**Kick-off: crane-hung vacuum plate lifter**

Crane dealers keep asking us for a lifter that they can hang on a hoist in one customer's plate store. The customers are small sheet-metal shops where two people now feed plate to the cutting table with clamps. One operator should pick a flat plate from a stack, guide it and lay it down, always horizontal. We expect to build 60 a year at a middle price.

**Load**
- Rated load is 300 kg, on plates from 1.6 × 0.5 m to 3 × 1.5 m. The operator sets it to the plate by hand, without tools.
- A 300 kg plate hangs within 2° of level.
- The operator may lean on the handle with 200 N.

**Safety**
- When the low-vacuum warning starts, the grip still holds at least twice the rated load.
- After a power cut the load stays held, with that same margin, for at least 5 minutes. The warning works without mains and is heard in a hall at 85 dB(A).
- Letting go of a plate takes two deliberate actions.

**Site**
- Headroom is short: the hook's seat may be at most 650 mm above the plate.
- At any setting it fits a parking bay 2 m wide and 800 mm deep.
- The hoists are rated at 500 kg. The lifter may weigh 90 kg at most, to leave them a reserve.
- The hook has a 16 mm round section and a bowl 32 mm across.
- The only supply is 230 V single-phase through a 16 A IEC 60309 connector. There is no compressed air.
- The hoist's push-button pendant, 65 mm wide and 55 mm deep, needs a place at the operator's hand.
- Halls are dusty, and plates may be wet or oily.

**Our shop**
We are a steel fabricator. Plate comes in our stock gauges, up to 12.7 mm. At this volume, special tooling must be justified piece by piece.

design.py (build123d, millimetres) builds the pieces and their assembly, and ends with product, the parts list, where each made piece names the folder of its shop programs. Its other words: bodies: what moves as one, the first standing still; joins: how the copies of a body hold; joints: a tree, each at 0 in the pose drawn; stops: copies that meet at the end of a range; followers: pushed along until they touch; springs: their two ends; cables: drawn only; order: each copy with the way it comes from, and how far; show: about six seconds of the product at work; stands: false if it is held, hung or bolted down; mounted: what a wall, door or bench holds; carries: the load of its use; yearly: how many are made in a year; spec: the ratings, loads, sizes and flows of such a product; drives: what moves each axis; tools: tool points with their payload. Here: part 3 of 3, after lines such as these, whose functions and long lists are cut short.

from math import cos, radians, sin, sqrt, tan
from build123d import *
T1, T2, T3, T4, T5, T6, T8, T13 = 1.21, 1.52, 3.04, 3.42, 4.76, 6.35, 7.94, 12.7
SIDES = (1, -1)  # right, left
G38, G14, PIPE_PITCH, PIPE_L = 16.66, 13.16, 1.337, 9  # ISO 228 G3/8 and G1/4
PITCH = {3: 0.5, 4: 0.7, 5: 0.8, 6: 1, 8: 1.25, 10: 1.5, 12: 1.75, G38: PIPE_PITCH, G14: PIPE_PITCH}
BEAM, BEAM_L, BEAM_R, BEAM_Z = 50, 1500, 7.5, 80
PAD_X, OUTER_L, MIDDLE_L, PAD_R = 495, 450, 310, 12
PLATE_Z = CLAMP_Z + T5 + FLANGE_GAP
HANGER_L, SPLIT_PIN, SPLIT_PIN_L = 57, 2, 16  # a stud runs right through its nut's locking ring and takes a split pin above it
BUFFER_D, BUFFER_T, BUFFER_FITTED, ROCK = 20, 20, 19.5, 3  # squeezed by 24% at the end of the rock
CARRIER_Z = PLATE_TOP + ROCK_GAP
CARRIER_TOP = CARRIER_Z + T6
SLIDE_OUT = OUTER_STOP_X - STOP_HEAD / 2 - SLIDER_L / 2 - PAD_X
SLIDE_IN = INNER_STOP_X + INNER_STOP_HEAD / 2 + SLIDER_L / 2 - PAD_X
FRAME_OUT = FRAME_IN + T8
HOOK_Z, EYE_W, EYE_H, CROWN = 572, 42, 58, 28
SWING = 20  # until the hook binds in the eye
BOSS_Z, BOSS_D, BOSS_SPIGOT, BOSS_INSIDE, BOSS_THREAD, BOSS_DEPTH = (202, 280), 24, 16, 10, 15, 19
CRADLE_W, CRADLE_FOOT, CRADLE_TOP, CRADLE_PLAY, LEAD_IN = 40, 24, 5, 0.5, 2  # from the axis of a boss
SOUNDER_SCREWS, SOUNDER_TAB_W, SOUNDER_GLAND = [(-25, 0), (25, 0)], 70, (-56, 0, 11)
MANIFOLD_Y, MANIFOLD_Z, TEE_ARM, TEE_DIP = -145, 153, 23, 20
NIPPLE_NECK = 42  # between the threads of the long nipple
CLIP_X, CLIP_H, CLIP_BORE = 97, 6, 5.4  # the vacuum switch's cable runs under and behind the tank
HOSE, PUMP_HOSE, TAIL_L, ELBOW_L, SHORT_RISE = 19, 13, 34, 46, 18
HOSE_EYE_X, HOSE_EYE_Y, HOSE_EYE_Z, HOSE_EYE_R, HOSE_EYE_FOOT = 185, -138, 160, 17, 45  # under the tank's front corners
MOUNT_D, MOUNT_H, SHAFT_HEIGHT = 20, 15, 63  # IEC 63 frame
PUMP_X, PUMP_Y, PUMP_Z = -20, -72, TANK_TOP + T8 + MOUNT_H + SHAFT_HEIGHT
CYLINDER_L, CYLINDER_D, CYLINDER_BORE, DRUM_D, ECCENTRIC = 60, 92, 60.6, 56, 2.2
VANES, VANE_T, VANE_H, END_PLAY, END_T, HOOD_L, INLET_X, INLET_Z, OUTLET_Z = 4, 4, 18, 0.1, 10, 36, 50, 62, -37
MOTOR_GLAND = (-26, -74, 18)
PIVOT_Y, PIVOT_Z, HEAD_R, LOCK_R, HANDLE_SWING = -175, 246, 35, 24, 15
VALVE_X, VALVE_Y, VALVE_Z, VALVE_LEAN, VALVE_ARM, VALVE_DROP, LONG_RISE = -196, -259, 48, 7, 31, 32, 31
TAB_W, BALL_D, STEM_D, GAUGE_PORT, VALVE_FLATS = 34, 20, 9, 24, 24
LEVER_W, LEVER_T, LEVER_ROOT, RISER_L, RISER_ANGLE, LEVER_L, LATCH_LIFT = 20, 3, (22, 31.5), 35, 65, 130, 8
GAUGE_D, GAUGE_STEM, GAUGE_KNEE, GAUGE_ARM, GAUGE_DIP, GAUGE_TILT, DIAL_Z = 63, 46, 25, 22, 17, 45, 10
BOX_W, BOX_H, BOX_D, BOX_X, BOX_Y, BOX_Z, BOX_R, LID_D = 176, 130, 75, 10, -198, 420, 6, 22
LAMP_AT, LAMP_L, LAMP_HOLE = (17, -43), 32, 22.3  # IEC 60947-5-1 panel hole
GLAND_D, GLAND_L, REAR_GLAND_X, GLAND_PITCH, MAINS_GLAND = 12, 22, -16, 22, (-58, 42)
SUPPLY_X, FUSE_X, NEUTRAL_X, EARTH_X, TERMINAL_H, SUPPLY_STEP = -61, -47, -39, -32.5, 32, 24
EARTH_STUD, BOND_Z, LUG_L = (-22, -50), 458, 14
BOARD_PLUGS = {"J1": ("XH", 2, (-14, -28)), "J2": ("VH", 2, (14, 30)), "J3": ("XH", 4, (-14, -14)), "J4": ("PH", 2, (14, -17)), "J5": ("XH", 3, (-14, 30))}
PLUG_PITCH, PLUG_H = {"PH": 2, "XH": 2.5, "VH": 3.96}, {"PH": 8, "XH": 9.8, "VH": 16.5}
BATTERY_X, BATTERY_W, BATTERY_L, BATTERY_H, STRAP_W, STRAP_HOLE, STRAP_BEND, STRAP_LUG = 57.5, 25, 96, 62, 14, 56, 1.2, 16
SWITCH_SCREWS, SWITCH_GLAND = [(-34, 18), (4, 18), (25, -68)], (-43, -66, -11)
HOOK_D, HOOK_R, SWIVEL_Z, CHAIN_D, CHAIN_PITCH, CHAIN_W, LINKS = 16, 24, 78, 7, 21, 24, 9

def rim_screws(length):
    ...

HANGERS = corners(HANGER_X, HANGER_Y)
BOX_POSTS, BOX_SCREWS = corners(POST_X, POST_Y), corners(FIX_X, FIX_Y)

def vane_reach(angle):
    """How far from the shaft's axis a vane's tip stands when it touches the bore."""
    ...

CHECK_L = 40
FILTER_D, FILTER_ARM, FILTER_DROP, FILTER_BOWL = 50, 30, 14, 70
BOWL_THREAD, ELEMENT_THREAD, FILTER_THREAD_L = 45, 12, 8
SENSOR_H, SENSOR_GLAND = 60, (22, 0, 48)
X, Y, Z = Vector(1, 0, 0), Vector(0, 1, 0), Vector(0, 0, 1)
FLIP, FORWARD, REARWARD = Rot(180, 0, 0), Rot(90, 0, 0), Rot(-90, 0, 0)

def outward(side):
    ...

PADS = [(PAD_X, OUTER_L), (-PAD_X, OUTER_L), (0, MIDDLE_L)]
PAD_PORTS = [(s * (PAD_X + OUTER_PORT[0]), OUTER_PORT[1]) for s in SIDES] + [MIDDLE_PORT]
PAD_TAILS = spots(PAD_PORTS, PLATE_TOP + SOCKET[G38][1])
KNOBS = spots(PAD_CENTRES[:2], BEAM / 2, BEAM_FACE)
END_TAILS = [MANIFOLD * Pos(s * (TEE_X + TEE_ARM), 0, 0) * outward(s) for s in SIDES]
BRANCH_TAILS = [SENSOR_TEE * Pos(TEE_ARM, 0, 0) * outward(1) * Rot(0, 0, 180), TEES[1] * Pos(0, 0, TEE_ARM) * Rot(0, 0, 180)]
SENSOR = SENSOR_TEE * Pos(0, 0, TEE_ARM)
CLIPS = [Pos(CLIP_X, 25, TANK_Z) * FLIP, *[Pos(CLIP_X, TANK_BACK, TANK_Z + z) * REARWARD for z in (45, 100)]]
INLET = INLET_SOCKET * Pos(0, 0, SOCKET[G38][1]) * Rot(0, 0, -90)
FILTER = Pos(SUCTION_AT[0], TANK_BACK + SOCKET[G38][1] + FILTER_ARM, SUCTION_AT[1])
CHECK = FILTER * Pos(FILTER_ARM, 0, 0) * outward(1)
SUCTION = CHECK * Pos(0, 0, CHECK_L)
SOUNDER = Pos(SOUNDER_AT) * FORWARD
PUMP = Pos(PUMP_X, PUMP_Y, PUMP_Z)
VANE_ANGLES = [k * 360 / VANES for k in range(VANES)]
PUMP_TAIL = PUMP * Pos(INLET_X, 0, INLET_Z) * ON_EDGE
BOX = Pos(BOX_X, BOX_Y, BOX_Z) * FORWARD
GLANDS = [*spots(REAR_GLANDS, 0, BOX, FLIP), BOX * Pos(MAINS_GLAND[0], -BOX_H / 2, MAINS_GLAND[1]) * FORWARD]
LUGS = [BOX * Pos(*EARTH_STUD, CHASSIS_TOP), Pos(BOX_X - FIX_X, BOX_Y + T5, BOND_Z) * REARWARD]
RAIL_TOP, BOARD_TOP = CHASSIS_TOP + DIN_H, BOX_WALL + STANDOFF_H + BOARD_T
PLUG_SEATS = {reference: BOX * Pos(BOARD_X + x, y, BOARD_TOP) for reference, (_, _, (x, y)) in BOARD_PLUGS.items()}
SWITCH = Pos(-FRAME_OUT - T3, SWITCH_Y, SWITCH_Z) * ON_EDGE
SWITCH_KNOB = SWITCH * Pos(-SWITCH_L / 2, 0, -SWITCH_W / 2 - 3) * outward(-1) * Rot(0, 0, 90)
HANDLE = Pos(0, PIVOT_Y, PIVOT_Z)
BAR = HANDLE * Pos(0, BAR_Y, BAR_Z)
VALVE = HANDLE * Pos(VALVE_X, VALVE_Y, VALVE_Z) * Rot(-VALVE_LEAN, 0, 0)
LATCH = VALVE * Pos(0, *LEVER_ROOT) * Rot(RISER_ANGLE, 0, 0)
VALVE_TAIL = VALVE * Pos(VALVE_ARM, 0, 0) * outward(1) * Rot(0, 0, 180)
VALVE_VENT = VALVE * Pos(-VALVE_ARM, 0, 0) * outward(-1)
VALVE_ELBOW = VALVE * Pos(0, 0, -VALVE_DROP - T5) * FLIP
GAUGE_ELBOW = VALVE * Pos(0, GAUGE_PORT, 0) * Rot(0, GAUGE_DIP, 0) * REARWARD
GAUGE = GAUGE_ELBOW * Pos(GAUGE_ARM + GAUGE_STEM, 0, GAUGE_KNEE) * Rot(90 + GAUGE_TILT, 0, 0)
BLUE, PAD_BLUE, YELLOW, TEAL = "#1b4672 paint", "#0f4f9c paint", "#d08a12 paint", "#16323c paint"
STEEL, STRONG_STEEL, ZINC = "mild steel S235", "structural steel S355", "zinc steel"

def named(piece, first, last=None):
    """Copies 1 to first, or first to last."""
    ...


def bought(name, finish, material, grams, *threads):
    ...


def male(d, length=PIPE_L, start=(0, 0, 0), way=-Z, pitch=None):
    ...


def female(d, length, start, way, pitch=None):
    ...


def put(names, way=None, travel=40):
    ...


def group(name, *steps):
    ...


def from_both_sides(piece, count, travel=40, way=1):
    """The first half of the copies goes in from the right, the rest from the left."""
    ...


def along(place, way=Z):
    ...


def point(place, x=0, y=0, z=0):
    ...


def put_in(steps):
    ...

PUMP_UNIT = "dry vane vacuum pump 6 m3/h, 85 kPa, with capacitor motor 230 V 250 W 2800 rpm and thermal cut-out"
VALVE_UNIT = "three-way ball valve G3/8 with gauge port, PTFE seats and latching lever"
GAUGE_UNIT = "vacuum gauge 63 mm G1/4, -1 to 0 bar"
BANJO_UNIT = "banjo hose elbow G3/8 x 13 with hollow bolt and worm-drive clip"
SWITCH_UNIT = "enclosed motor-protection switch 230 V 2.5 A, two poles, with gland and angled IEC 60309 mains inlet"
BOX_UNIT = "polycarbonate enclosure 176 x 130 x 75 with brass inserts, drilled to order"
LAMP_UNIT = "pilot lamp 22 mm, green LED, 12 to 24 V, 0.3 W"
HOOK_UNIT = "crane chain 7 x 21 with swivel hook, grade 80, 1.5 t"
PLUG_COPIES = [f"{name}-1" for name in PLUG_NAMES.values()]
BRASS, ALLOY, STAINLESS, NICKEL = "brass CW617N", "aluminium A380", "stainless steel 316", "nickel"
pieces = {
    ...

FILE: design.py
    **{name: {"bought": size} for size, names in {
        "ISO4017 M12x80": ["Saddle bolt"], "ISO4017 M10x30": ["Pivot bolt"], "ISO4017 M8x80": ["Fork bolt"], "ISO4017 M8x25": ["Lock bolt"],
        "ISO4017 M8x20": ["Tank bolt"], "ISO4017 M8x16": ["Guard bolt"], "ISO4017 M6x12": ["Foot screw"],
        "ISO4762 M6x60": ["Stop screw"], "ISO4762 M5x8": ["Inner stop screw"], "ISO4762 M5x20": ["Strip screw"], "ISO10642 M4x12": ["Rim screw"],
        "ISO7045 M4x25": ["Lid screw"], "ISO7045 M4x12": ["Switch screw", "Sounder screw"], "ISO7045 M4x10": ["Box screw"],
        "ISO7045 M4x5": ["Earth screw"], "ISO7045 M3x8": ["Plate screw", "Board screw"],
        "ISO7040 M12": ["Saddle nut"], "ISO7040 M10": ["Pivot nut"], "ISO7040 M8": ["Hanger nut", "Fork nut", "Lock nut"], "ISO7040 M6": ["Stud nut", "Stop nut"],
        "ISO4032 M4": ["Chassis nut"], "ISO4032 M3": ["Plate nut"],
        "ISO7089 M12": ["Saddle washer"], "ISO7089 M10": ["Pivot washer"], "ISO7089 M8": ["Tank washer", "Lock washer", "Fork washer"], "ISO7089 M6": ["Stud washer"],
        "STUD M6x30": ["Seal stud"], "STUD M4x8": ["Chassis stud"], "STANDOFF M3x8": ["Standoff"], "GLAND M12": ["Gland"],
    }.items() for name in names},
    "Chain": bought(HOOK_UNIT, "blackened steel", "alloy steel 42CrMo4", 330),
    "Hook": bought(HOOK_UNIT, "blackened steel", "alloy steel 42CrMo4", 260),
    "Grip": bought("flanged handlebar grip 25 x 120", "#2e2c2c rubber", "rubber", 85),
    "Grommet": bought("slit grommet 14 x 25 x 3", "black rubber", "rubber", 3),
    "Eye grommet": bought("slit grommet 20 x 25 x 3", "black rubber", "rubber", 2),
    "Hanger washer": bought("wide washer ISO 7093, 8.4 x 24 x 2", ZINC, STEEL, 6),
    "Hanger stud": bought(f"threaded rod M8 x {HANGER_L}, drilled to order for a 2 mm split pin", ZINC, STEEL, 22, male(8, HANGER_L)),
    "Split pin": bought("split pin ISO 1234, 2 x 16", ZINC, STEEL, 0.5),
    "Guard locking washer": bought("wedge-locking washer pair DIN 25201, 8.7 x 16.6 x 2.5", ZINC, "steel C45", 3),
    "Eye bolt": bought("eye bolt DIN 580 M8", ZINC, STEEL, 55, male(8, 13)),
    "Hose tail": bought("hose tail G3/8 x 13 with worm-drive clip", NICKEL, BRASS, 50, male(G38)),
    "Small hose tail": bought("hose tail G3/8 x 8 with worm-drive clip", NICKEL, BRASS, 40, male(G38)),
    "Suction elbow": bought("swivel hose elbow G3/8 x 8 with worm-drive clip", NICKEL, BRASS, 95, male(G38)),
    "Inlet elbow": bought("swivel hose elbow G3/8 x 13 with worm-drive clip", NICKEL, BRASS, 105, male(G38)),
    "Valve elbow": bought(BANJO_UNIT, NICKEL, BRASS, 125),
    "Banjo bolt": bought(BANJO_UNIT, NICKEL, BRASS, 85, male(G38, PIPE_L + T5)),
    "Gauge elbow": bought("elbow G1/4 male-female", NICKEL, BRASS, 55, male(G14), female(G14, 10, (GAUGE_ARM, 0, GAUGE_KNEE), -X)),
    "Tee": bought("pipe tee G3/8", ZINC, "cast iron", 85, *[female(G38, 11, way * TEE_ARM, -way) for way in (X, -X, Z)]),
    "Nipple": bought("running nipple G3/8", ZINC, STEEL, 20, male(G38, 2 * PIPE_L + T5, (0, 0, PIPE_L + T5 / 2))),
    "Long nipple": bought("barrel nipple G3/8 x 60", ZINC, STEEL, 55, *[male(G38, start=Z * s * NIPPLE_NECK / 2, way=Z * s) for s in SIDES]),
    "Reducing tee": bought("reducing pipe tee G3/8 x G1/4 x G3/8", ZINC, "cast iron", 85,
                           *[female(d, 11, way * TEE_ARM, -way) for d, way in ((G38, X), (G38, -X), (G14, Z))]),
    "Plug": bought("screw plug G1/4 DIN 910", "blackened steel", STEEL, 18, male(G14)),
    "Drain plug": bought("brass screw plug G1/4 DIN 910", "brass", BRASS, 19, male(G14)),
    "Silencer": bought("porous silencer G3/8", "white plastic", "HDPE", 6, male(G38)),
    "Exhaust silencer": bought("sintered bronze silencer G3/8, to 200 C", "bronze", "sintered bronze", 45, male(G38)),
    "Check valve": bought("vacuum check valve G3/8", NICKEL, BRASS, 95, male(G38), female(G38, 11, (0, 0, CHECK_L), -Z)),
    "Filter head": bought("head of a vacuum filter and water trap G3/8", "black paint", ALLOY, 150, male(G38, start=-Y * FILTER_ARM, way=-Y), female(G38, 11, X * FILTER_ARM, -X),
                          *[female(d, FILTER_THREAD_L, -Z * FILTER_DROP, way, 1.5) for d, way in ((BOWL_THREAD, -Z), (ELEMENT_THREAD, Z))]),
    "Filter element": bought("sintered filter element 5 um, M12 x 1.5", "white plastic", "HDPE", 10, male(ELEMENT_THREAD, FILTER_THREAD_L, pitch=1.5)),
    "Filter bowl": bought("metal filter bowl M45 x 1.5, drained at its foot", "black paint", ALLOY, 80, male(BOWL_THREAD, FILTER_THREAD_L, way=Z, pitch=1.5)),
    "Vacuum switch": bought("two-stage diaphragm vacuum switch G1/4, contacts close at 3 and 70 kPa, 30 V 1 A", "black plastic", "PA6-GF30", 110, male(G14)),
    "Sounder": bought("electronic sounder 9 to 28 V, 0.4 W, 102 dB(A) at 1 m, with gland and brass inserts", "black plastic", "ABS V0", 240,
                      *[female(4, 10, (x, y, 0), Z) for x, y in SOUNDER_SCREWS]),
    "Cable clip": bought("self-adhesive cable clip, 5 mm", "black plastic", "PA6", 1.5),
    "Pump mount": bought("rubber mount 20 x 15, M6 male-female, stud cut to 7", "black rubber", STEEL, 16,  # rubber between steel ends, as one solid
                         male(6, 7), female(6, 8, (0, 0, MOUNT_H), -Z)),
    "Motor frame": bought(PUMP_UNIT, TEAL, ALLOY, 1500),
    "Motor stator": bought(PUMP_UNIT, "copper", "copper", 2300),
    "Pump rotor": bought(PUMP_UNIT, "steel", "steel C45", 2100),
    "Bearing outer ring": bought(PUMP_UNIT, "steel", "bearing steel 100Cr6", 30),
    "Bearing inner ring": bought(PUMP_UNIT, "steel", "bearing steel 100Cr6", 15),
    "Vane": bought(PUMP_UNIT, "black plastic", "carbon", 8),
    "Fan": bought(PUMP_UNIT, "black plastic", "PP", 30),
    "Fan cowl": bought(PUMP_UNIT, "black plastic", "PP", 45),
    "Pump cylinder": bought(PUMP_UNIT, TEAL, "cast iron", 2000, female(G38, 12, (INLET_X, 0, INLET_Z), -X)),
    "End shield": bought(PUMP_UNIT, TEAL, "cast iron", 480),
    "Exhaust cartridge": bought(PUMP_UNIT, "#d8b060 plastic", "paper", 20),
    "Exhaust hood": bought(PUMP_UNIT, "black paint", ALLOY, 140, female(G38, 12, (HOOD_L, 0, 0), -X)),
    "Valve body": bought(VALVE_UNIT, "stainless steel", STAINLESS, 420, female(G14, 10, Y * GAUGE_PORT, -Y),
                         *[female(G38, 11, way * reach, -way) for way, reach in ((X, VALVE_ARM), (-X, VALVE_ARM), (-Z, VALVE_DROP))]),
    "Valve lever": bought(VALVE_UNIT, "stainless steel", STAINLESS, 115),
    "Valve latch": bought(VALVE_UNIT, "chrome", STAINLESS, 15),
    "Gauge case": bought(GAUGE_UNIT, "stainless steel", STAINLESS, 110, male(G14, start=(-GAUGE_STEM, 0, 0), way=-X)),
    "Gauge dial": bought(GAUGE_UNIT, "white paint", "aluminium 5052-H32", 6),
    "Gauge pointer": bought(GAUGE_UNIT, "black paint", "aluminium 5052-H32", 0.2),
    "Gauge window": bought(GAUGE_UNIT, "clear", "PC", 5),
    "Enclosure": bought(BOX_UNIT, "#a9a89c plastic", "PC V0", 210, *[female(4, 12, (x, y, BOX_D - LID_D), -Z) for x, y in BOX_POSTS]),
    "Enclosure lid": bought("lid of the " + BOX_UNIT, "#b4b2a4 plastic", "PC V0", 125),
    "Lamp": bought(LAMP_UNIT, "#1fa487 plastic", "PC", 18, male(22, 16, pitch=1.5)),
    "Lamp nut": bought("ring nut M22 x 1.5", "black plastic", "PA6", 2, female(22, 6, (0, 0, 0), Z, 1.5)),
    "Gland nut": bought("gland locknut M12 x 1.5", NICKEL, BRASS, 3, female(GLAND_D, 4, (0, 0, 0), Z, 1.5)),
    "Board plug": bought("keyed connector JST XH, 2 poles, 3 A", "white plastic", "PA6 V0", 0.5),
    "Three-pole board plug": bought("keyed connector JST XH, 3 poles, 3 A", "white plastic", "PA6 V0", 0.7),
    "Four-pole board plug": bought("keyed connector JST XH, 4 poles, 3 A", "white plastic", "PA6 V0", 0.9),
    "Small board plug": bought("keyed connector JST PH, 2 poles, 2 A", "white plastic", "PA6 V0", 0.3),
    "Large board plug": bought("keyed connector JST VH, 2 poles, 10 A", "white plastic", "PA6 V0", 1.2),
    "Earth lug": bought("ring terminal M4", "tin", "copper", 1),
    "DIN rail": bought("top-hat rail EN 60715 35 x 7.5", ZINC, STEEL, 14),
    "Power supply": bought("DIN-rail power supply 230 V to 14 V, 15 W", "dark grey plastic", "PC V0", 78),
    "Fuse terminal": bought("fuse terminal block with fuse 250 V T4 A", "grey plastic", "PA6 V0", 18),
    "Neutral terminal": bought("four-wire terminal block 2.5 mm2", "blue plastic", "PA6 V0", 10),
    "Earth terminal": bought("four-wire earth terminal block 2.5 mm2", "#8fb030 plastic", "PA6 V0", 14),
    "Battery": bought("sealed lead battery 12 V 0.8 Ah", "black plastic", "ABS", 350),
    "Main switch": bought(SWITCH_UNIT, "black plastic", "PC V0", 480, *[female(4, 10, (x, y, 0), -Z) for x, y in SWITCH_SCREWS]),
    "Switch knob": bought(SWITCH_UNIT, "light grey plastic", "PA6", 5),
}

PAD_NAMES, PAD_HOLDERS = ["right", "left", "middle"], ["right slider", "left slider", "frame"]


def pad_piece(k, piece):
    if (k, piece) == (2, "pad plate"):
        return "Left pad plate-1"
    return f"Middle {piece}-1" if k == 3 else f"Outer {piece}-{k}"


def four(k, piece):
    return named(piece, 4 * k - 3, 4 * k)


def rim_screws_of(k):
    counts = [len(rim_screws(length)) for _, length in PADS]
    return named("Rim screw", sum(counts[:k - 1]) + 1, sum(counts[:k]))


def cage(k):
    """What is welded on a carrier."""
    return named("Fork plate", 2) if k == 3 else [f"Slider front-{k}", f"Slider back-{k}", *named("Slider cheek", 2 * k - 1, 2 * k)]


def pad_steps(k):
    """Pad k is built on the bench and hung under its carrier."""
    return [
        group(f"holder {k}", put(f"Carrier-{k}"), *[put(plate, Z, 110) for plate in cage(k)]),
        group(f"clamp {k}", put(pad_piece(k, "clamp plate")), put(four(k, "Seal stud"), -Z), put(pad_piece(k, "face mat"), -Z), put(pad_piece(k, "lip seal"), Z, 50)),
        group(f"pad {k}", put(pad_piece(k, "pad plate")), put(f"Pad socket-{k}", Z), put(four(k, "Hanger stud"), Z), put(f"@clamp {k}", -Z, 50),
              put(four(k, "Stud washer"), Z), put(four(k, "Stud nut"), Z), put(rim_screws_of(k), -Z), put(f"Hose tail-{k}", Z),
              put(f"Cushion-{k}", Z, 60), put(f"@holder {k}", Z, 60), put(four(k, "Buffer"), Z), put(four(k, "Hanger washer"), Z), put(four(k, "Hanger nut"), Z),
              put(four(k, "Split pin"), X, 20)),
    ]


TANK_LIFT = BOSS_D / 2 + CRADLE_TOP + 1  # the bosses pass over their cradles
ROTOR = ["Pump rotor-1", "Fan-1", *named("Bearing inner ring", 2)]
PUMP_PARTS = ["Motor frame-1", "Motor stator-1", "Fan cowl-1", "Pump cylinder-1", "End shield-1", "Exhaust cartridge-1", "Exhaust hood-1",
              *named("Bearing outer ring", 2), *named("Vane", VANES), *ROTOR]

handle_steps = group(
    "handle", put("Handlebar-1"), *from_both_sides("Arm", 2, 220), put("Pendant holder-1", Z), put("Holder front-1", -Y), put("Valve tab-1", Z), put("Valve key-1", Z),
    put(["Valve body-1", "Valve lever-1", "Valve latch-1"], along(VALVE)), put(["Valve elbow-1", "Banjo bolt-1"], -along(VALVE), 70),
    put("Silencer-1", -X), put("Gauge elbow-1", along(GAUGE_ELBOW), 20),
    put(["Gauge case-1", "Gauge dial-1", "Gauge pointer-1", "Gauge window-1"], along(GAUGE, X), 20), put("Hose tail-8", X, 20), *from_both_sides("Grip", 2, 140))

order = [
    group("frame", put("Lifting plate-1"), put(named("Hook guide", 2), Z, 90), *from_both_sides("Upright", 2), put(named("Saddle", 2), Z),
          put(named("Tank cradle", 4), -Y, 60), *from_both_sides("Ear", 2)),
    group("tank", put("Tank shell-1"), put("Tank rib-1", Z, 150), *from_both_sides("Tank end", 2), put("Tank lid-1", Z), *from_both_sides("Tank boss", 4),
          put("Tank socket-1", Z), put("Tank socket-2", Y), put(named("Small socket", 2), -Y), put(["Small socket-3", "Manifold tab-1", *named("Hose eye", 2)], -Z),
          put(named("Pump rail", 2), Z), put(named("Box bracket", 2), Z), put("Sounder tab-1", Z)),
    group("sensing branch", put("Tee-1"), put("Nipple-1", -X), put("Long nipple-1", Y), put("Reducing tee-1", Y), put("Vacuum switch-1", X),
          put("Hose tail-4", X), put("Hose tail-6", Y)),
    group("board", put("Alarm board-1"), put(PLUG_COPIES, -Y)),
    group("strap", put("Battery strap-1"), put("Battery pad-1", Y, 70)),
    group("chassis", put("Chassis-1"), put(named("Chassis stud", 5) + named("Standoff", 4), Y), put(["DIN rail-1", "Battery-1", "Earth lug-1"], -Y),
          put("@strap", -Y, 80), put(named("Chassis nut", 5), -Y), put("@board", -Y, 70), put(named("Board screw", 4), -Y),
          *[put(device, -Y) for device in ("Power supply-1", "Fuse terminal-1", "Neutral terminal-1", "Earth terminal-1")]),
    group("lid", put("Enclosure lid-1"), put(["Lamp-1", "Rating plate-1"], -Y), put("Lamp nut-1", Y), put(named("Plate screw", 4), -Y), put(named("Plate nut", 4), Y)),

    group("box", put("Enclosure-1"), put(named("Gland", 4), Y), put(named("Gland nut", 4), -Y, 70), put("@chassis", -Y, 70),
          put("Gland-5", -Z), {"put": ["Gland nut-5"], "path": [Z * 6, -Y * 60]}),
    group("power unit", put("@tank"), put(["Plug-1", "Drain plug-1"], -Y), put("Drain plug-2", -Z), put("Inlet elbow-1", Z),
          put("Filter head-1", Y), put("Filter element-1", -Z), put("Filter bowl-1", -Z, 60), put("Check valve-1", X), put("Suction elbow-1", X),
          put("@sensing branch", X, 20), put("Tee-2", -X, 20), put("Hose tail-5", -X, 20), put("Hose tail-7", along(BRANCH_TAILS[1]), 20),
          put("Cable clip-1", -Z), put(named("Cable clip", 2, 3), Y), *from_both_sides("Eye grommet", 2),
          put("Earth lug-2", Y), put("Earth screw-1", Y), put(named("Pump mount", 4), Z), put(PUMP_PARTS, Z, 160), put(named("Foot screw", 4), Z, 20),
          put("Exhaust silencer-1", X, 10), put("Small hose tail-1", X), put("Sounder-1", Z, 100), put(named("Sounder screw", 2), Y),
          put("@box", -Y), put(named("Box screw", 4), -Y, 80), put("@lid", -Y), put(named("Lid screw", 4), -Y)),
    *[step for k in (1, 2, 3) for step in pad_steps(k)],
    *[group(f"knob {k}", put(f"Clamp screw-{k}"), put(f"Knob-{k}", Y)) for k in (1, 2)],
    group("left guard", put("Side guard-2"), put(["Main switch-1", "Switch knob-1"], -X), put(named("Switch screw", len(SWITCH_SCREWS)), X)),
    group("cover", put("Cover-1"), put("Cover strip-1", -Z)),
    handle_steps,
    group("beam", put("Beam-1"), put(named("Saddle sleeve", 4), Z, 50)),
    put("@frame"), put("@beam", X, 1000),
    put(named("Saddle washer", 4), Z), put(named("Saddle bolt", 4), Z, 90), put(named("Saddle washer", 5, 8), -Z), put(named("Saddle nut", 4), -Z),
    put(named("Fork sleeve", 2), -Y, 60), put("@pad 3", -Z, 80),
    put(named("Fork washer", 2), -Y), put(named("Fork bolt", 2), -Y, 90), put(named("Fork washer", 3, 4), Y, 25), put(named("Fork nut", 2), Y, 25),
    put(named("Inner stop screw", 2), Y), put("@pad 1", X, 510), put("@pad 2", -X, 510), put(named("Stop screw", 2), -Y, 70), put(named("Stop nut", 2), Y),
    put("@knob 1", -Y), put("@knob 2", -Y),
    {"put": ["@power unit"], "path": [Z * TANK_LIFT, Z * TANK_LIFT - Y * 300]}, *from_both_sides("Tank washer", 4), *from_both_sides("Tank bolt", 4),
    put("Side guard-1", X), put("@left guard", -X), *from_both_sides("Guard locking washer", 4), *from_both_sides("Guard bolt", 4), put("Grommet-1", X),
    put("@handle", -Y, 120),
    *from_both_sides("Pivot bolt", 2, 35, -1), *from_both_sides("Pivot washer", 2), *from_both_sides("Pivot nut", 2),
    *from_both_sides("Lock bolt", 2, 30, -1), *from_both_sides("Lock washer", 2), *from_both_sides("Lock nut", 2),
    {"put": ["@cover"], "path": [-Y * 30, Z * 220]}, put(named("Strip screw", 4), Y), put("Eye bolt-1", Y),
    {"put": ["Chain-1", "Hook-1"], "path": [-Z * 7, Y * 8 - Z * 7, Y * 3 - Z * 13, Y * 60]},
]

bodies = {
    "hook": ["Hook-1"],
    **{f"{side} slider": [f"Carrier-{k}", *cage(k)] for k, side in enumerate(PAD_NAMES[:2], 1)},
    **{f"{side} knob": [f"Clamp screw-{k}", f"Knob-{k}"] for k, side in enumerate(PAD_NAMES[:2], 1)},
    **{f"{side} pad": [*[pad_piece(k, piece) for piece in ("pad plate", "clamp plate", "face mat", "lip seal")], f"Pad socket-{k}", f"Hose tail-{k}", f"Cushion-{k}", *rim_screws_of(k),
                       *[name for piece in ("Seal stud", "Stud washer", "Stud nut", "Hanger stud", "Buffer", "Hanger washer", "Hanger nut", "Split pin") for name in four(k, piece)]]
       for k, side in enumerate(PAD_NAMES, 1)},
    "handle": [name for name in put_in([handle_steps]) if name not in ("Valve lever-1", "Valve latch-1")]
              + named("Lock bolt", 2) + named("Lock washer", 2) + named("Lock nut", 2),
    "lever": ["Valve lever-1"],
    "latch": ["Valve latch-1"],
    "rotor": ROTOR,
    **{f"vane {k}": [f"Vane-{k}"] for k in range(1, VANES + 1)},
    "switch knob": ["Switch knob-1"],
}
moving = {"Chain-1", *[name for names in bodies.values() for name in names]}
bodies = {"chain": ["Chain-1"], "frame": [name for name in put_in(order) if name not in moving], **bodies}


def joint(name, kind, on, moves, at, axis, span=None, **more):
    return {"name": name, "type": kind, "on": on, "moves": moves, "at": at, "axis": axis, **({"range": span} if span else {}), **more}


joints = [
    joint("yaw", "hinge", "chain", "hook", (0, 0, HOOK_Z + SWIVEL_Z + 4), Z),
    joint("swing", "ball", "hook", "frame", (0, 0, HOOK_Z), Z, (-SWING, SWING), slack=True, holds_by="load"),
    *[joint(f"{side} slide", "slide", "frame", f"{side} slider", (s * PAD_X, 0, BEAM_Z), X * s, (SLIDE_IN, SLIDE_OUT),
            after={f"{side} clamp": 360}, holds_by=[f"Clamp screw-{k}", "Beam-1"]) for k, (side, s) in enumerate(zip(PAD_NAMES, SIDES), 1)],
    *[joint(f"{side} clamp", "screw", f"{side} slider", f"{side} knob", point(place, z=7), -Y, (0, 10 * 360), pitch=PITCH[10], comes_out=True) for side, place in zip(PAD_NAMES, KNOBS)],
    # A pad floats between its cushion and four buffers, and rocks as far about x as about y
    *[joint(f"{side} rock", "hinge", holder, f"{side} pad", (x, 0, CARRIER_Z), Y, (-ROCK, ROCK), flexes=f"Cushion-{k}")
      for k, (side, holder, (x, _)) in enumerate(zip(PAD_NAMES, PAD_HOLDERS, PADS), 1)],
    joint("handle", "hinge", "frame", "handle", HANDLE.position, -X, (-HANDLE_SWING, HANDLE_SWING), holds_by=["Arm-1", "Ear-1"]),
    joint("valve", "hinge", "handle", "lever", point(VALVE, z=20), along(VALVE), (0, 90), after={"latch": LATCH_LIFT}, holds_by=["Valve lever-1", "Valve body-1"]),
    # A finger lifts the latch; its weight drops it into a notch at either end of the lever's travel
    joint("latch", "slide", "lever", "latch", point(LATCH, y=15), along(LATCH, Y), (0, LATCH_LIFT), holds_by="hand"),
    joint("pump", "hinge", "frame", "rotor", PUMP.position, X),
    *[joint(f"vane {k}", "slide", "rotor", f"vane {k}", point(PUMP * Rot(a, 0, 0), CYLINDER_L / 2, DRUM_D / 2 - 4), Y.rotate(Axis.X, a),
            (vane_reach(0) - vane_reach(a), vane_reach(180) - vane_reach(a))) for k, a in enumerate(VANE_ANGLES, 1)],
    joint("main switch", "hinge", "frame", "switch knob", SWITCH_KNOB.position, -Y, (0, 90), holds_by=["Switch knob-1", "Main switch-1"]),
]

joins = [
    # Screws and hanger studs in tapped steel or rubber mounts are set with thread locker, pipe threads with sealant
    # The box screws pass through polycarbonate and take no liquid: each has a dry nylon patch on its thread
    # MAG fillet welds; those of the tank's skin and the sockets are continuous and airtight
    *[[a, b, "weld"] for b, names in {
        "Lifting plate-1": named("Hook guide", 2) + named("Upright", 2),
        **{f"Upright-{k}": [f"Saddle-{k}", f"Ear-{k}", f"Tank cradle-{k}", f"Tank cradle-{k + 2}"] for k in (1, 2)},
        "Tank shell-1": ["Tank rib-1", "Tank lid-1", "Tank socket-2", "Manifold tab-1", *named("Hose eye", 2), *named("Tank end", 2), *named("Small socket", 3)],
        "Tank lid-1": ["Tank socket-1", "Sounder tab-1", *named("Tank end", 2), *named("Pump rail", 2), *named("Box bracket", 2)],
        "Tank end-1": named("Tank boss", 2), "Tank end-2": named("Tank boss", 3, 4),
        "Handlebar-1": ["Pendant holder-1", *named("Arm", 2)], "Pendant holder-1": ["Holder front-1"], "Valve tab-1": ["Arm-2", "Valve key-1"],
        **{f"Carrier-{k}": cage(k) for k in (1, 2, 3)},
        **{f"Slider {plate}-{k}": named("Slider cheek", 2 * k - 1, 2 * k) for k in (1, 2) for plate in ("front", "back")},
        **{pad_piece(k, "pad plate"): [f"Pad socket-{k}"] for k in (1, 2, 3)},
        **{f"Clamp screw-{k}": [f"Knob-{k}"] for k in (1, 2)},
    }.items() for a in names],
    *[[stud, pad_piece(k, "clamp plate"), "press"] for k in (1, 2, 3) for stud in four(k, "Seal stud")],
    *[[pad_piece(k, "face mat"), pad_piece(k, "clamp plate"), "glue"] for k in (1, 2, 3)],
    *[[f"Cushion-{k}", pad_piece(k, "pad plate"), "glue"] for k in (1, 2, 3)],
    ["Battery pad-1", "Battery strap-1", "glue"],
    *[[f"Split pin-{k}", f"Hanger stud-{k}", "crimp"] for k in range(1, 4 * len(PADS) + 1)],  # its legs are bent apart
    *[[clip, "Tank shell-1", "glue"] for clip in named("Cable clip", 3)],
    *[[part, "Chassis-1", "press"] for part in named("Chassis stud", 5) + named("Standoff", 4)],
    *[[device, "DIN rail-1", "snap"] for device in ("Power supply-1", "Fuse terminal-1", "Neutral terminal-1", "Earth terminal-1")],
    *[[plug, "Alarm board-1", "solder"] for plug in PLUG_COPIES],  # only the socket is soldered; its plug pulls out
    ["Gauge dial-1", "Gauge case-1", "press"], ["Gauge window-1", "Gauge case-1", "crimp"],
    ["Gauge pointer-1", "Gauge dial-1", "press"],  # it sits on the spindle of the gauge's movement and turns with it
    *[[grip, "Handlebar-1", "press"] for grip in named("Grip", 2)],
]


CABLE, THIN_CABLE, BOND, CORE, SIGNAL = 6.5, 5, 3.5, 2, 1.4


def leaves(body, place, reach=TAIL_L):
    return [body, point(place, z=reach), along(place)]


def enters(body, place, reach=TAIL_L):
    return [body, point(place, z=reach), -along(place)]


def via(*points, body="frame"):
    return [[body, at] for at in points]


def clipped(place):
    return ["frame", point(place, z=CLIP_H), -along(place, Y)]


def through_eye(side):
    return ["frame", (side * HOSE_EYE_X, HOSE_EYE_Y, HOSE_EYE_Z), (side, 0.08, 0.08)]


def line(name, d, finish, *through):
    return {"name": name, "d": d, "finish": finish, "through": list(through)}


def wire(name, colour, start, end, *points, d=CORE):
    """A core inside the control box, from one terminal's mouth to another's."""
    return line(name, d, f"{colour} plastic", leaves("frame", start, 0), *via(*[point(BOX, *at) for at in points]), enters("frame", end, 0))


def terminal(x, y, height=TERMINAL_H):
    return BOX * Pos(x, y, RAIL_TOP + height)


def pole(plug, number):
    series, poles, _ = BOARD_PLUGS[plug]
    return PLUG_SEATS[plug] * Pos((number - (poles + 1) / 2) * PLUG_PITCH[series], 0, PLUG_H[series])


def sheath_end(gland, core):
    """Where a core leaves its cable, just inside a gland."""
    return gland * Rot(0, 0, 72 * core) * Pos(1.8, 0, -8) * FLIP


def lug_mouth(place):
    return place * Pos(0, LUG_L, 2) * REARWARD


def elbow_mouth(place, rise):
    return place * Pos(0, 0, rise) * outward(1)


# Air runs from the pads to the manifold with its vacuum switch, through the hand valve into the tank, which traps water,
# and on through the filter and the check valve to the pump. The pump hose lies beyond the check valve and holds no reserve.
BLUE_HOSE, GREY_HOSE = "#24507e rubber", "#5d5344 rubber"
hoses = [
    line("right pad hose", HOSE, BLUE_HOSE, leaves("frame", END_TAILS[0]), through_eye(1),
         *via((240, -132, 178), (312, -120, 257), (398, -112, 322), (484, -56, 318)),
         *via((474, 24, 248), (392, 42, 163), body="right slider"), enters("right pad", PAD_TAILS[0])),
    line("left pad hose", HOSE, BLUE_HOSE, leaves("frame", END_TAILS[1]), through_eye(-1),
         *via((-225, -135, 164), (-258, -139, 153), (-320, -160, 108), (-420, -225, 112), (-515, -166, 158)),
         *via((-500, -49, 182), (-415, 15, 158), body="left slider"), enters("left pad", PAD_TAILS[1])),
    line("middle pad hose", HOSE, BLUE_HOSE, leaves("frame", BRANCH_TAILS[0]), enters("middle pad", PAD_TAILS[2])),
    line("manifold hose", HOSE, GREY_HOSE, leaves("frame", BRANCH_TAILS[1]), *via((10, -275, 125), (45, -355, 160)),
         *via((-30, -430, 212), body="handle"), enters("handle", elbow_mouth(VALVE_ELBOW, LONG_RISE), ELBOW_L)),
    line("tank hose", HOSE, GREY_HOSE, leaves("handle", VALVE_TAIL), *via((-55, -425, 272), body="handle"),
         *via((15, -370, 195), (-5, -300, 100), (-75, -215, 100), (-85, -172, 190), (-80, -168, 294), (-22, -172, 347), (60, -173, 341), (132, -152, 339)),
         enters("frame", elbow_mouth(INLET, SHORT_RISE), ELBOW_L)),
    line("pump hose", PUMP_HOSE, "black rubber", leaves("frame", elbow_mouth(SUCTION, SHORT_RISE), ELBOW_L),
         *via((85, 100, 165), (160, 84, 142), (228, 46, 172), (262, 22, 270), (267, -24, 385), (249, -58, 444)),
         ["frame", (FRAME_OUT, PUMP_Y, PUMP_Z + INLET_Z), (-1, -0.15, 0.2)], enters("frame", PUMP_TAIL)),
]

# Rails
#   230 V AC, 2.5 A: inlet and two-pole main switch, mains cable (3G0.75), fuse T4 A, then the motor (250 W, 1.9 A) and the power supply.
#     The main switch stops the motor; the valve stays where it is and the check valve keeps the vacuum. The crane's lead is tied to the eye bolt.
#   14 V DC, 1 A: power supply to J1 of the alarm board.
#   12 V, 0.8 Ah: battery on J2, fused on the board and charged at 0.1 A (0.24 A when flat) while the pads are vented. It does not pass the main switch.
# Inputs and outputs
#   Vacuum switch, on the pads' side of the valve: four-core sensor cable to J3. Its 3 kPa contact on poles 1 and 2 arms the alarm and takes the battery off charge;
#     its 70 kPa contact on poles 3 and 4 feeds the green lamp from the battery.
#   Green lamp: J4, lit only while the pads' vacuum, the mains and the battery (over 11.8 V under the lamp's load) are all good.
#   Sounder: sounder cable to J5, whose third pole stays empty, fed from supply or battery. It sounds whenever the pads hold vacuum and the lamp is dark:
#     steadily below 70 kPa, on a leak and briefly at every grip; in pulses above it, on a motor trip, a power cut, a flat battery or the main switch turned off. With the pads vented the battery feeds nothing.
#   Earth: mains cable to the earth terminal, from there to the motor, the chassis stud and a screw of its own on the tank's bracket.
#     The tank's four bolts sit on masked, bare seats and earth the frame. The fan is on the motor's shaft.
MOTOR_ENTRY, SENSOR_ENTRY, BOND_ENTRY, SOUNDER_ENTRY, MAINS_ENTRY = GLANDS
POLES = [(1, "plus", "red"), (2, "minus", "black")]
wiring = [
    line("mains cable", CABLE, "#4a4338 rubber", leaves("frame", SWITCH * Pos(*SWITCH_GLAND) * outward(-1), 0),
         *via((-222, -143, 316), (-202, -149, 284), (-172, -142, 246), (-125, -141, 227), (-75, -148, 226), (-50, -190, 258)), enters("frame", MAINS_ENTRY, GLAND_L),
         enters("frame", MAINS_ENTRY, -8)),
    line("motor cable", CABLE, "black rubber", leaves("frame", MOTOR_ENTRY, -8), leaves("frame", MOTOR_ENTRY, GLAND_L),
         enters("frame", PUMP * Pos(*MOTOR_GLAND) * outward(1), 0)),
    line("sensor cable", THIN_CABLE, "black plastic", leaves("frame", SENSOR * Pos(SENSOR_GLAND) * outward(1), 0),
         clipped(CLIPS[0]), *via((CLIP_X, 66, 174)), clipped(CLIPS[1]), clipped(CLIPS[2]),
         *via((92, 62, 316), (80, 25, 320), (80, -60, 321), (76, -122, 342), (48, -142, 382)),
         enters("frame", SENSOR_ENTRY, GLAND_L), enters("frame", SENSOR_ENTRY, -8)),
    line("sounder cable", THIN_CABLE, "black plastic", leaves("frame", SOUNDER_ENTRY, -8), leaves("frame", SOUNDER_ENTRY, GLAND_L),
         *via((35, -145, 440), (85, -135, 365), (92, -90, 325), (80, -30, 332), (60, 10, 358)), enters("frame", SOUNDER * Pos(SOUNDER_GLAND) * outward(-1), 0)),
    wire("mains live", "brown", sheath_end(MAINS_ENTRY, 1), terminal(FUSE_X, -30), (-55, -46, 50), (-49, -36, 54)),
    wire("mains neutral", "blue", sheath_end(MAINS_ENTRY, 2), terminal(NEUTRAL_X, -30), (-56, -47, 51), (-44, -37, 59)),
    wire("mains earth", "#8fb030", sheath_end(MAINS_ENTRY, 0), terminal(EARTH_X, -30), (-50, -47, 47), (-37, -37, 55)),
    wire("motor live", "brown", terminal(FUSE_X, 30), sheath_end(MOTOR_ENTRY, 0), (-34, 33, 63), (-11, 29, 44)),
    wire("motor neutral", "blue", terminal(NEUTRAL_X, 30), sheath_end(MOTOR_ENTRY, 2), (-30, 27, 56), (-17, 22, 43)),
    wire("motor earth", "#8fb030", terminal(EARTH_X, 30), sheath_end(MOTOR_ENTRY, 3), (-26, 29, 53), (-13, 25, 43)),
    wire("supply live", "brown", terminal(FUSE_X, 17), terminal(SUPPLY_X + 4, 34, SUPPLY_STEP), (-49, 20, 52), (-55, 31, 51)),
    wire("supply neutral", "blue", terminal(NEUTRAL_X, 19), terminal(SUPPLY_X - 4, 34, SUPPLY_STEP), (-52, 27, 59)),
    wire("chassis earth", "#8fb030", terminal(EARTH_X, -16), lug_mouth(LUGS[0]), (-26, -13, 53), (-13, -11, 44), (-21, -22, 16)),
    line("frame earth", BOND, "#8fb030 plastic", leaves("frame", terminal(EARTH_X, 20), 0), *via(point(BOX, -30, 16.5, 53), point(BOX, -19, 3.5, 53)), leaves("frame", BOND_ENTRY, -44),
         leaves("frame", BOND_ENTRY, GLAND_L), *via((-17, -162, 417), (-35, -173, 415), (-35, -189, 428)), enters("frame", lug_mouth(LUGS[1]), 0)),
    *[wire(f"14 V {name}", colour, terminal(SUPPLY_X + 12 - 8 * k, -34, SUPPLY_STEP), pole("J1", k), (-48 - 6 * k, -30, 58 + 2 * k), (-12, -28, 56 + 3 * k), d=SIGNAL)
      for k, name, colour in POLES],
    *[wire(f"battery {name}", colour, BOX * Pos(BATTERY_X - BATTERY_W / 2, 30, 56 - 8 * k) * outward(-1), pole("J2", k)) for k, name, colour in POLES],
    *[wire(f"70 kPa contact lead {k}", "white", sheath_end(SENSOR_ENTRY, 1 + k), pole("J3", 2 + k), (-14 - 2 * k, -24 + k, 28 + 3 * k), (-4 + k, -15, 39 + 4 * k), d=SIGNAL) for k in (1, 2)],
    *[wire(f"3 kPa contact lead {k}", "grey", sheath_end(SENSOR_ENTRY, k - 1), pole("J3", k), (-10 - 2 * k, -23, 24 + 2 * k), (-5 + k, -17, 31 + 3 * k), d=SIGNAL) for k in (1, 2)],
    *[wire(f"sounder {name}", colour, sheath_end(SOUNDER_ENTRY, 2 * k), pole("J5", k), (-18 + 3 * k, 43, 28), (-8 + 2 * k, 37, 35 + 3 * k), d=SIGNAL) for k, name, colour in POLES],
    # The lamp's leads lie in a loop over the board, so that the lid can be held aside while their plug goes in or comes out
    *[wire(f"lamp {name}", colour, BOX * Pos(LAMP_AT[0] + 8 * k - 12, LAMP_AT[1], BOX_D - LAMP_L) * FLIP, pole("J4", k),
           (10 + 6 * k, -33, 33), (14 + 4 * k, 5, 33), (16 + 4 * k, 22, 48), (22 + 4 * k, 5, 63), (28 + 3 * k, -15, 50), d=SIGNAL) for k, name, colour in POLES],
]

VACUUM = 0.85


def flow(start, end, clear, **settings):
    return {"of": "air", "bar": VACUUM, "in": start, "out": end, "bore": clear, **settings}


flows = [
    *[flow((*port, PLATE_Z + 2), point(tail), 8) for port, tail in zip(PAD_PORTS, PAD_TAILS)],
    *[flow(point(tail), point(BRANCH_TAILS[1]), 8) for tail in [*END_TAILS, BRANCH_TAILS[0]]],
    flow(point(INLET), point(FILTER, y=-FILTER_ARM), 8),
    flow(point(CHECK), point(SUCTION), 8),
    flow(point(VALVE_ELBOW), point(VALVE_TAIL), 8, open={"valve": 0}, shut={"valve": 90}),
    flow(point(VALVE_VENT), point(VALVE_ELBOW), 8, open={"valve": 90}, shut={"valve": 0}),
]

product = {
    "name": "Vacuum plate lifter, three pads, 300 kg",
    "yearly": 60,
    "pieces": pieces,
    "bodies": bodies,
    "joins": joins,
    "joints": joints,
    "stops": [
        *[{"joint": f"{side} slide", "at": SLIDE_OUT, "between": [f"Slider cheek-{2 * k - 1}", f"Stop screw-{k}"]} for k, side in enumerate(PAD_NAMES[:2], 1)],
        *[{"joint": f"{side} slide", "at": SLIDE_IN, "between": [f"Slider cheek-{2 * k}", f"Inner stop screw-{k}"]} for k, side in enumerate(PAD_NAMES[:2], 1)],
        *[{"joint": "handle", "at": s * HANDLE_SWING, "between": ["Lock bolt-1", "Ear-1"]} for s in SIDES],
        *[{"joint": "valve", "at": angle, "between": ["Valve lever-1", "Valve body-1"]} for angle in (0, 90)],
    ],
    "followers": [{"joint": f"vane {k}", "between": [f"Vane-{k}", "Pump cylinder-1"], "toward": 1} for k in range(1, VANES + 1)],
    # Each buffer is a rubber spring between the carrier and its washer
    "springs": [{"copy": buffer, "from": [holder, (x + u, y, CARRIER_TOP)], "to": [f"{side} pad", (x + u, y, CARRIER_TOP + BUFFER_FITTED)]}
                for k, (side, holder, (x, _)) in enumerate(zip(PAD_NAMES, PAD_HOLDERS, PADS), 1) for buffer, (u, y) in zip(four(k, "Buffer"), HANGERS)],
    "drives": [{"joint": "pump", "by": ["Motor stator-1", "Pump rotor-1"], "rated": 0.85, "peak": 2, "speed": 16800, "brake": False}],
    "tools": [{"on": "Middle pad plate-1", "at": [0, 0, 0], "payload_kg": 300}],  # the three pads share this load
    "cables": hoses + wiring,
    "order": order,
    "show": [
        {"move": {"latch": LATCH_LIFT, "right clamp": 360, "left clamp": 360}, "seconds": 0.5},
        {"move": {"valve": 90, "right slide": 150, "left slide": 150, "handle": 10}, "seconds": 1.1},
        {"move": {"right clamp": 0, "left clamp": 0, "main switch": 90, "right rock": 2, "left rock": -2, "middle rock": 1}, "seconds": 0.6},
        {"move": {"valve": 0, "pump": 360, "right rock": 0, "left rock": 0, "middle rock": 0}, "seconds": 0.8},
        {"move": {"latch": 0, "pump": 720, "yaw": 45, "swing.tilt": 6}, "seconds": 1.5},
        {"move": {"pump": 1080, "yaw": -20, "swing.tilt": 0}, "seconds": 1.5},
    ],
    "carries": [{"on": [pad_piece(k, "pad plate")], "newtons": 981} for k in (1, 2, 3)],
    "stands": False,
    "mounted": ["Chain-1"],
    "spec": {
        "grams": 81000,
        "size": [BEAM_L, None, None], "volts": 230, "watts": 265, "flows": flows,
        "loads": [{"in": "Tank shell-1", "bar": VACUUM}, {"on": "Handlebar-1", "newtons": 200, "way": -Z, "at": BAR.position}],
    },
}
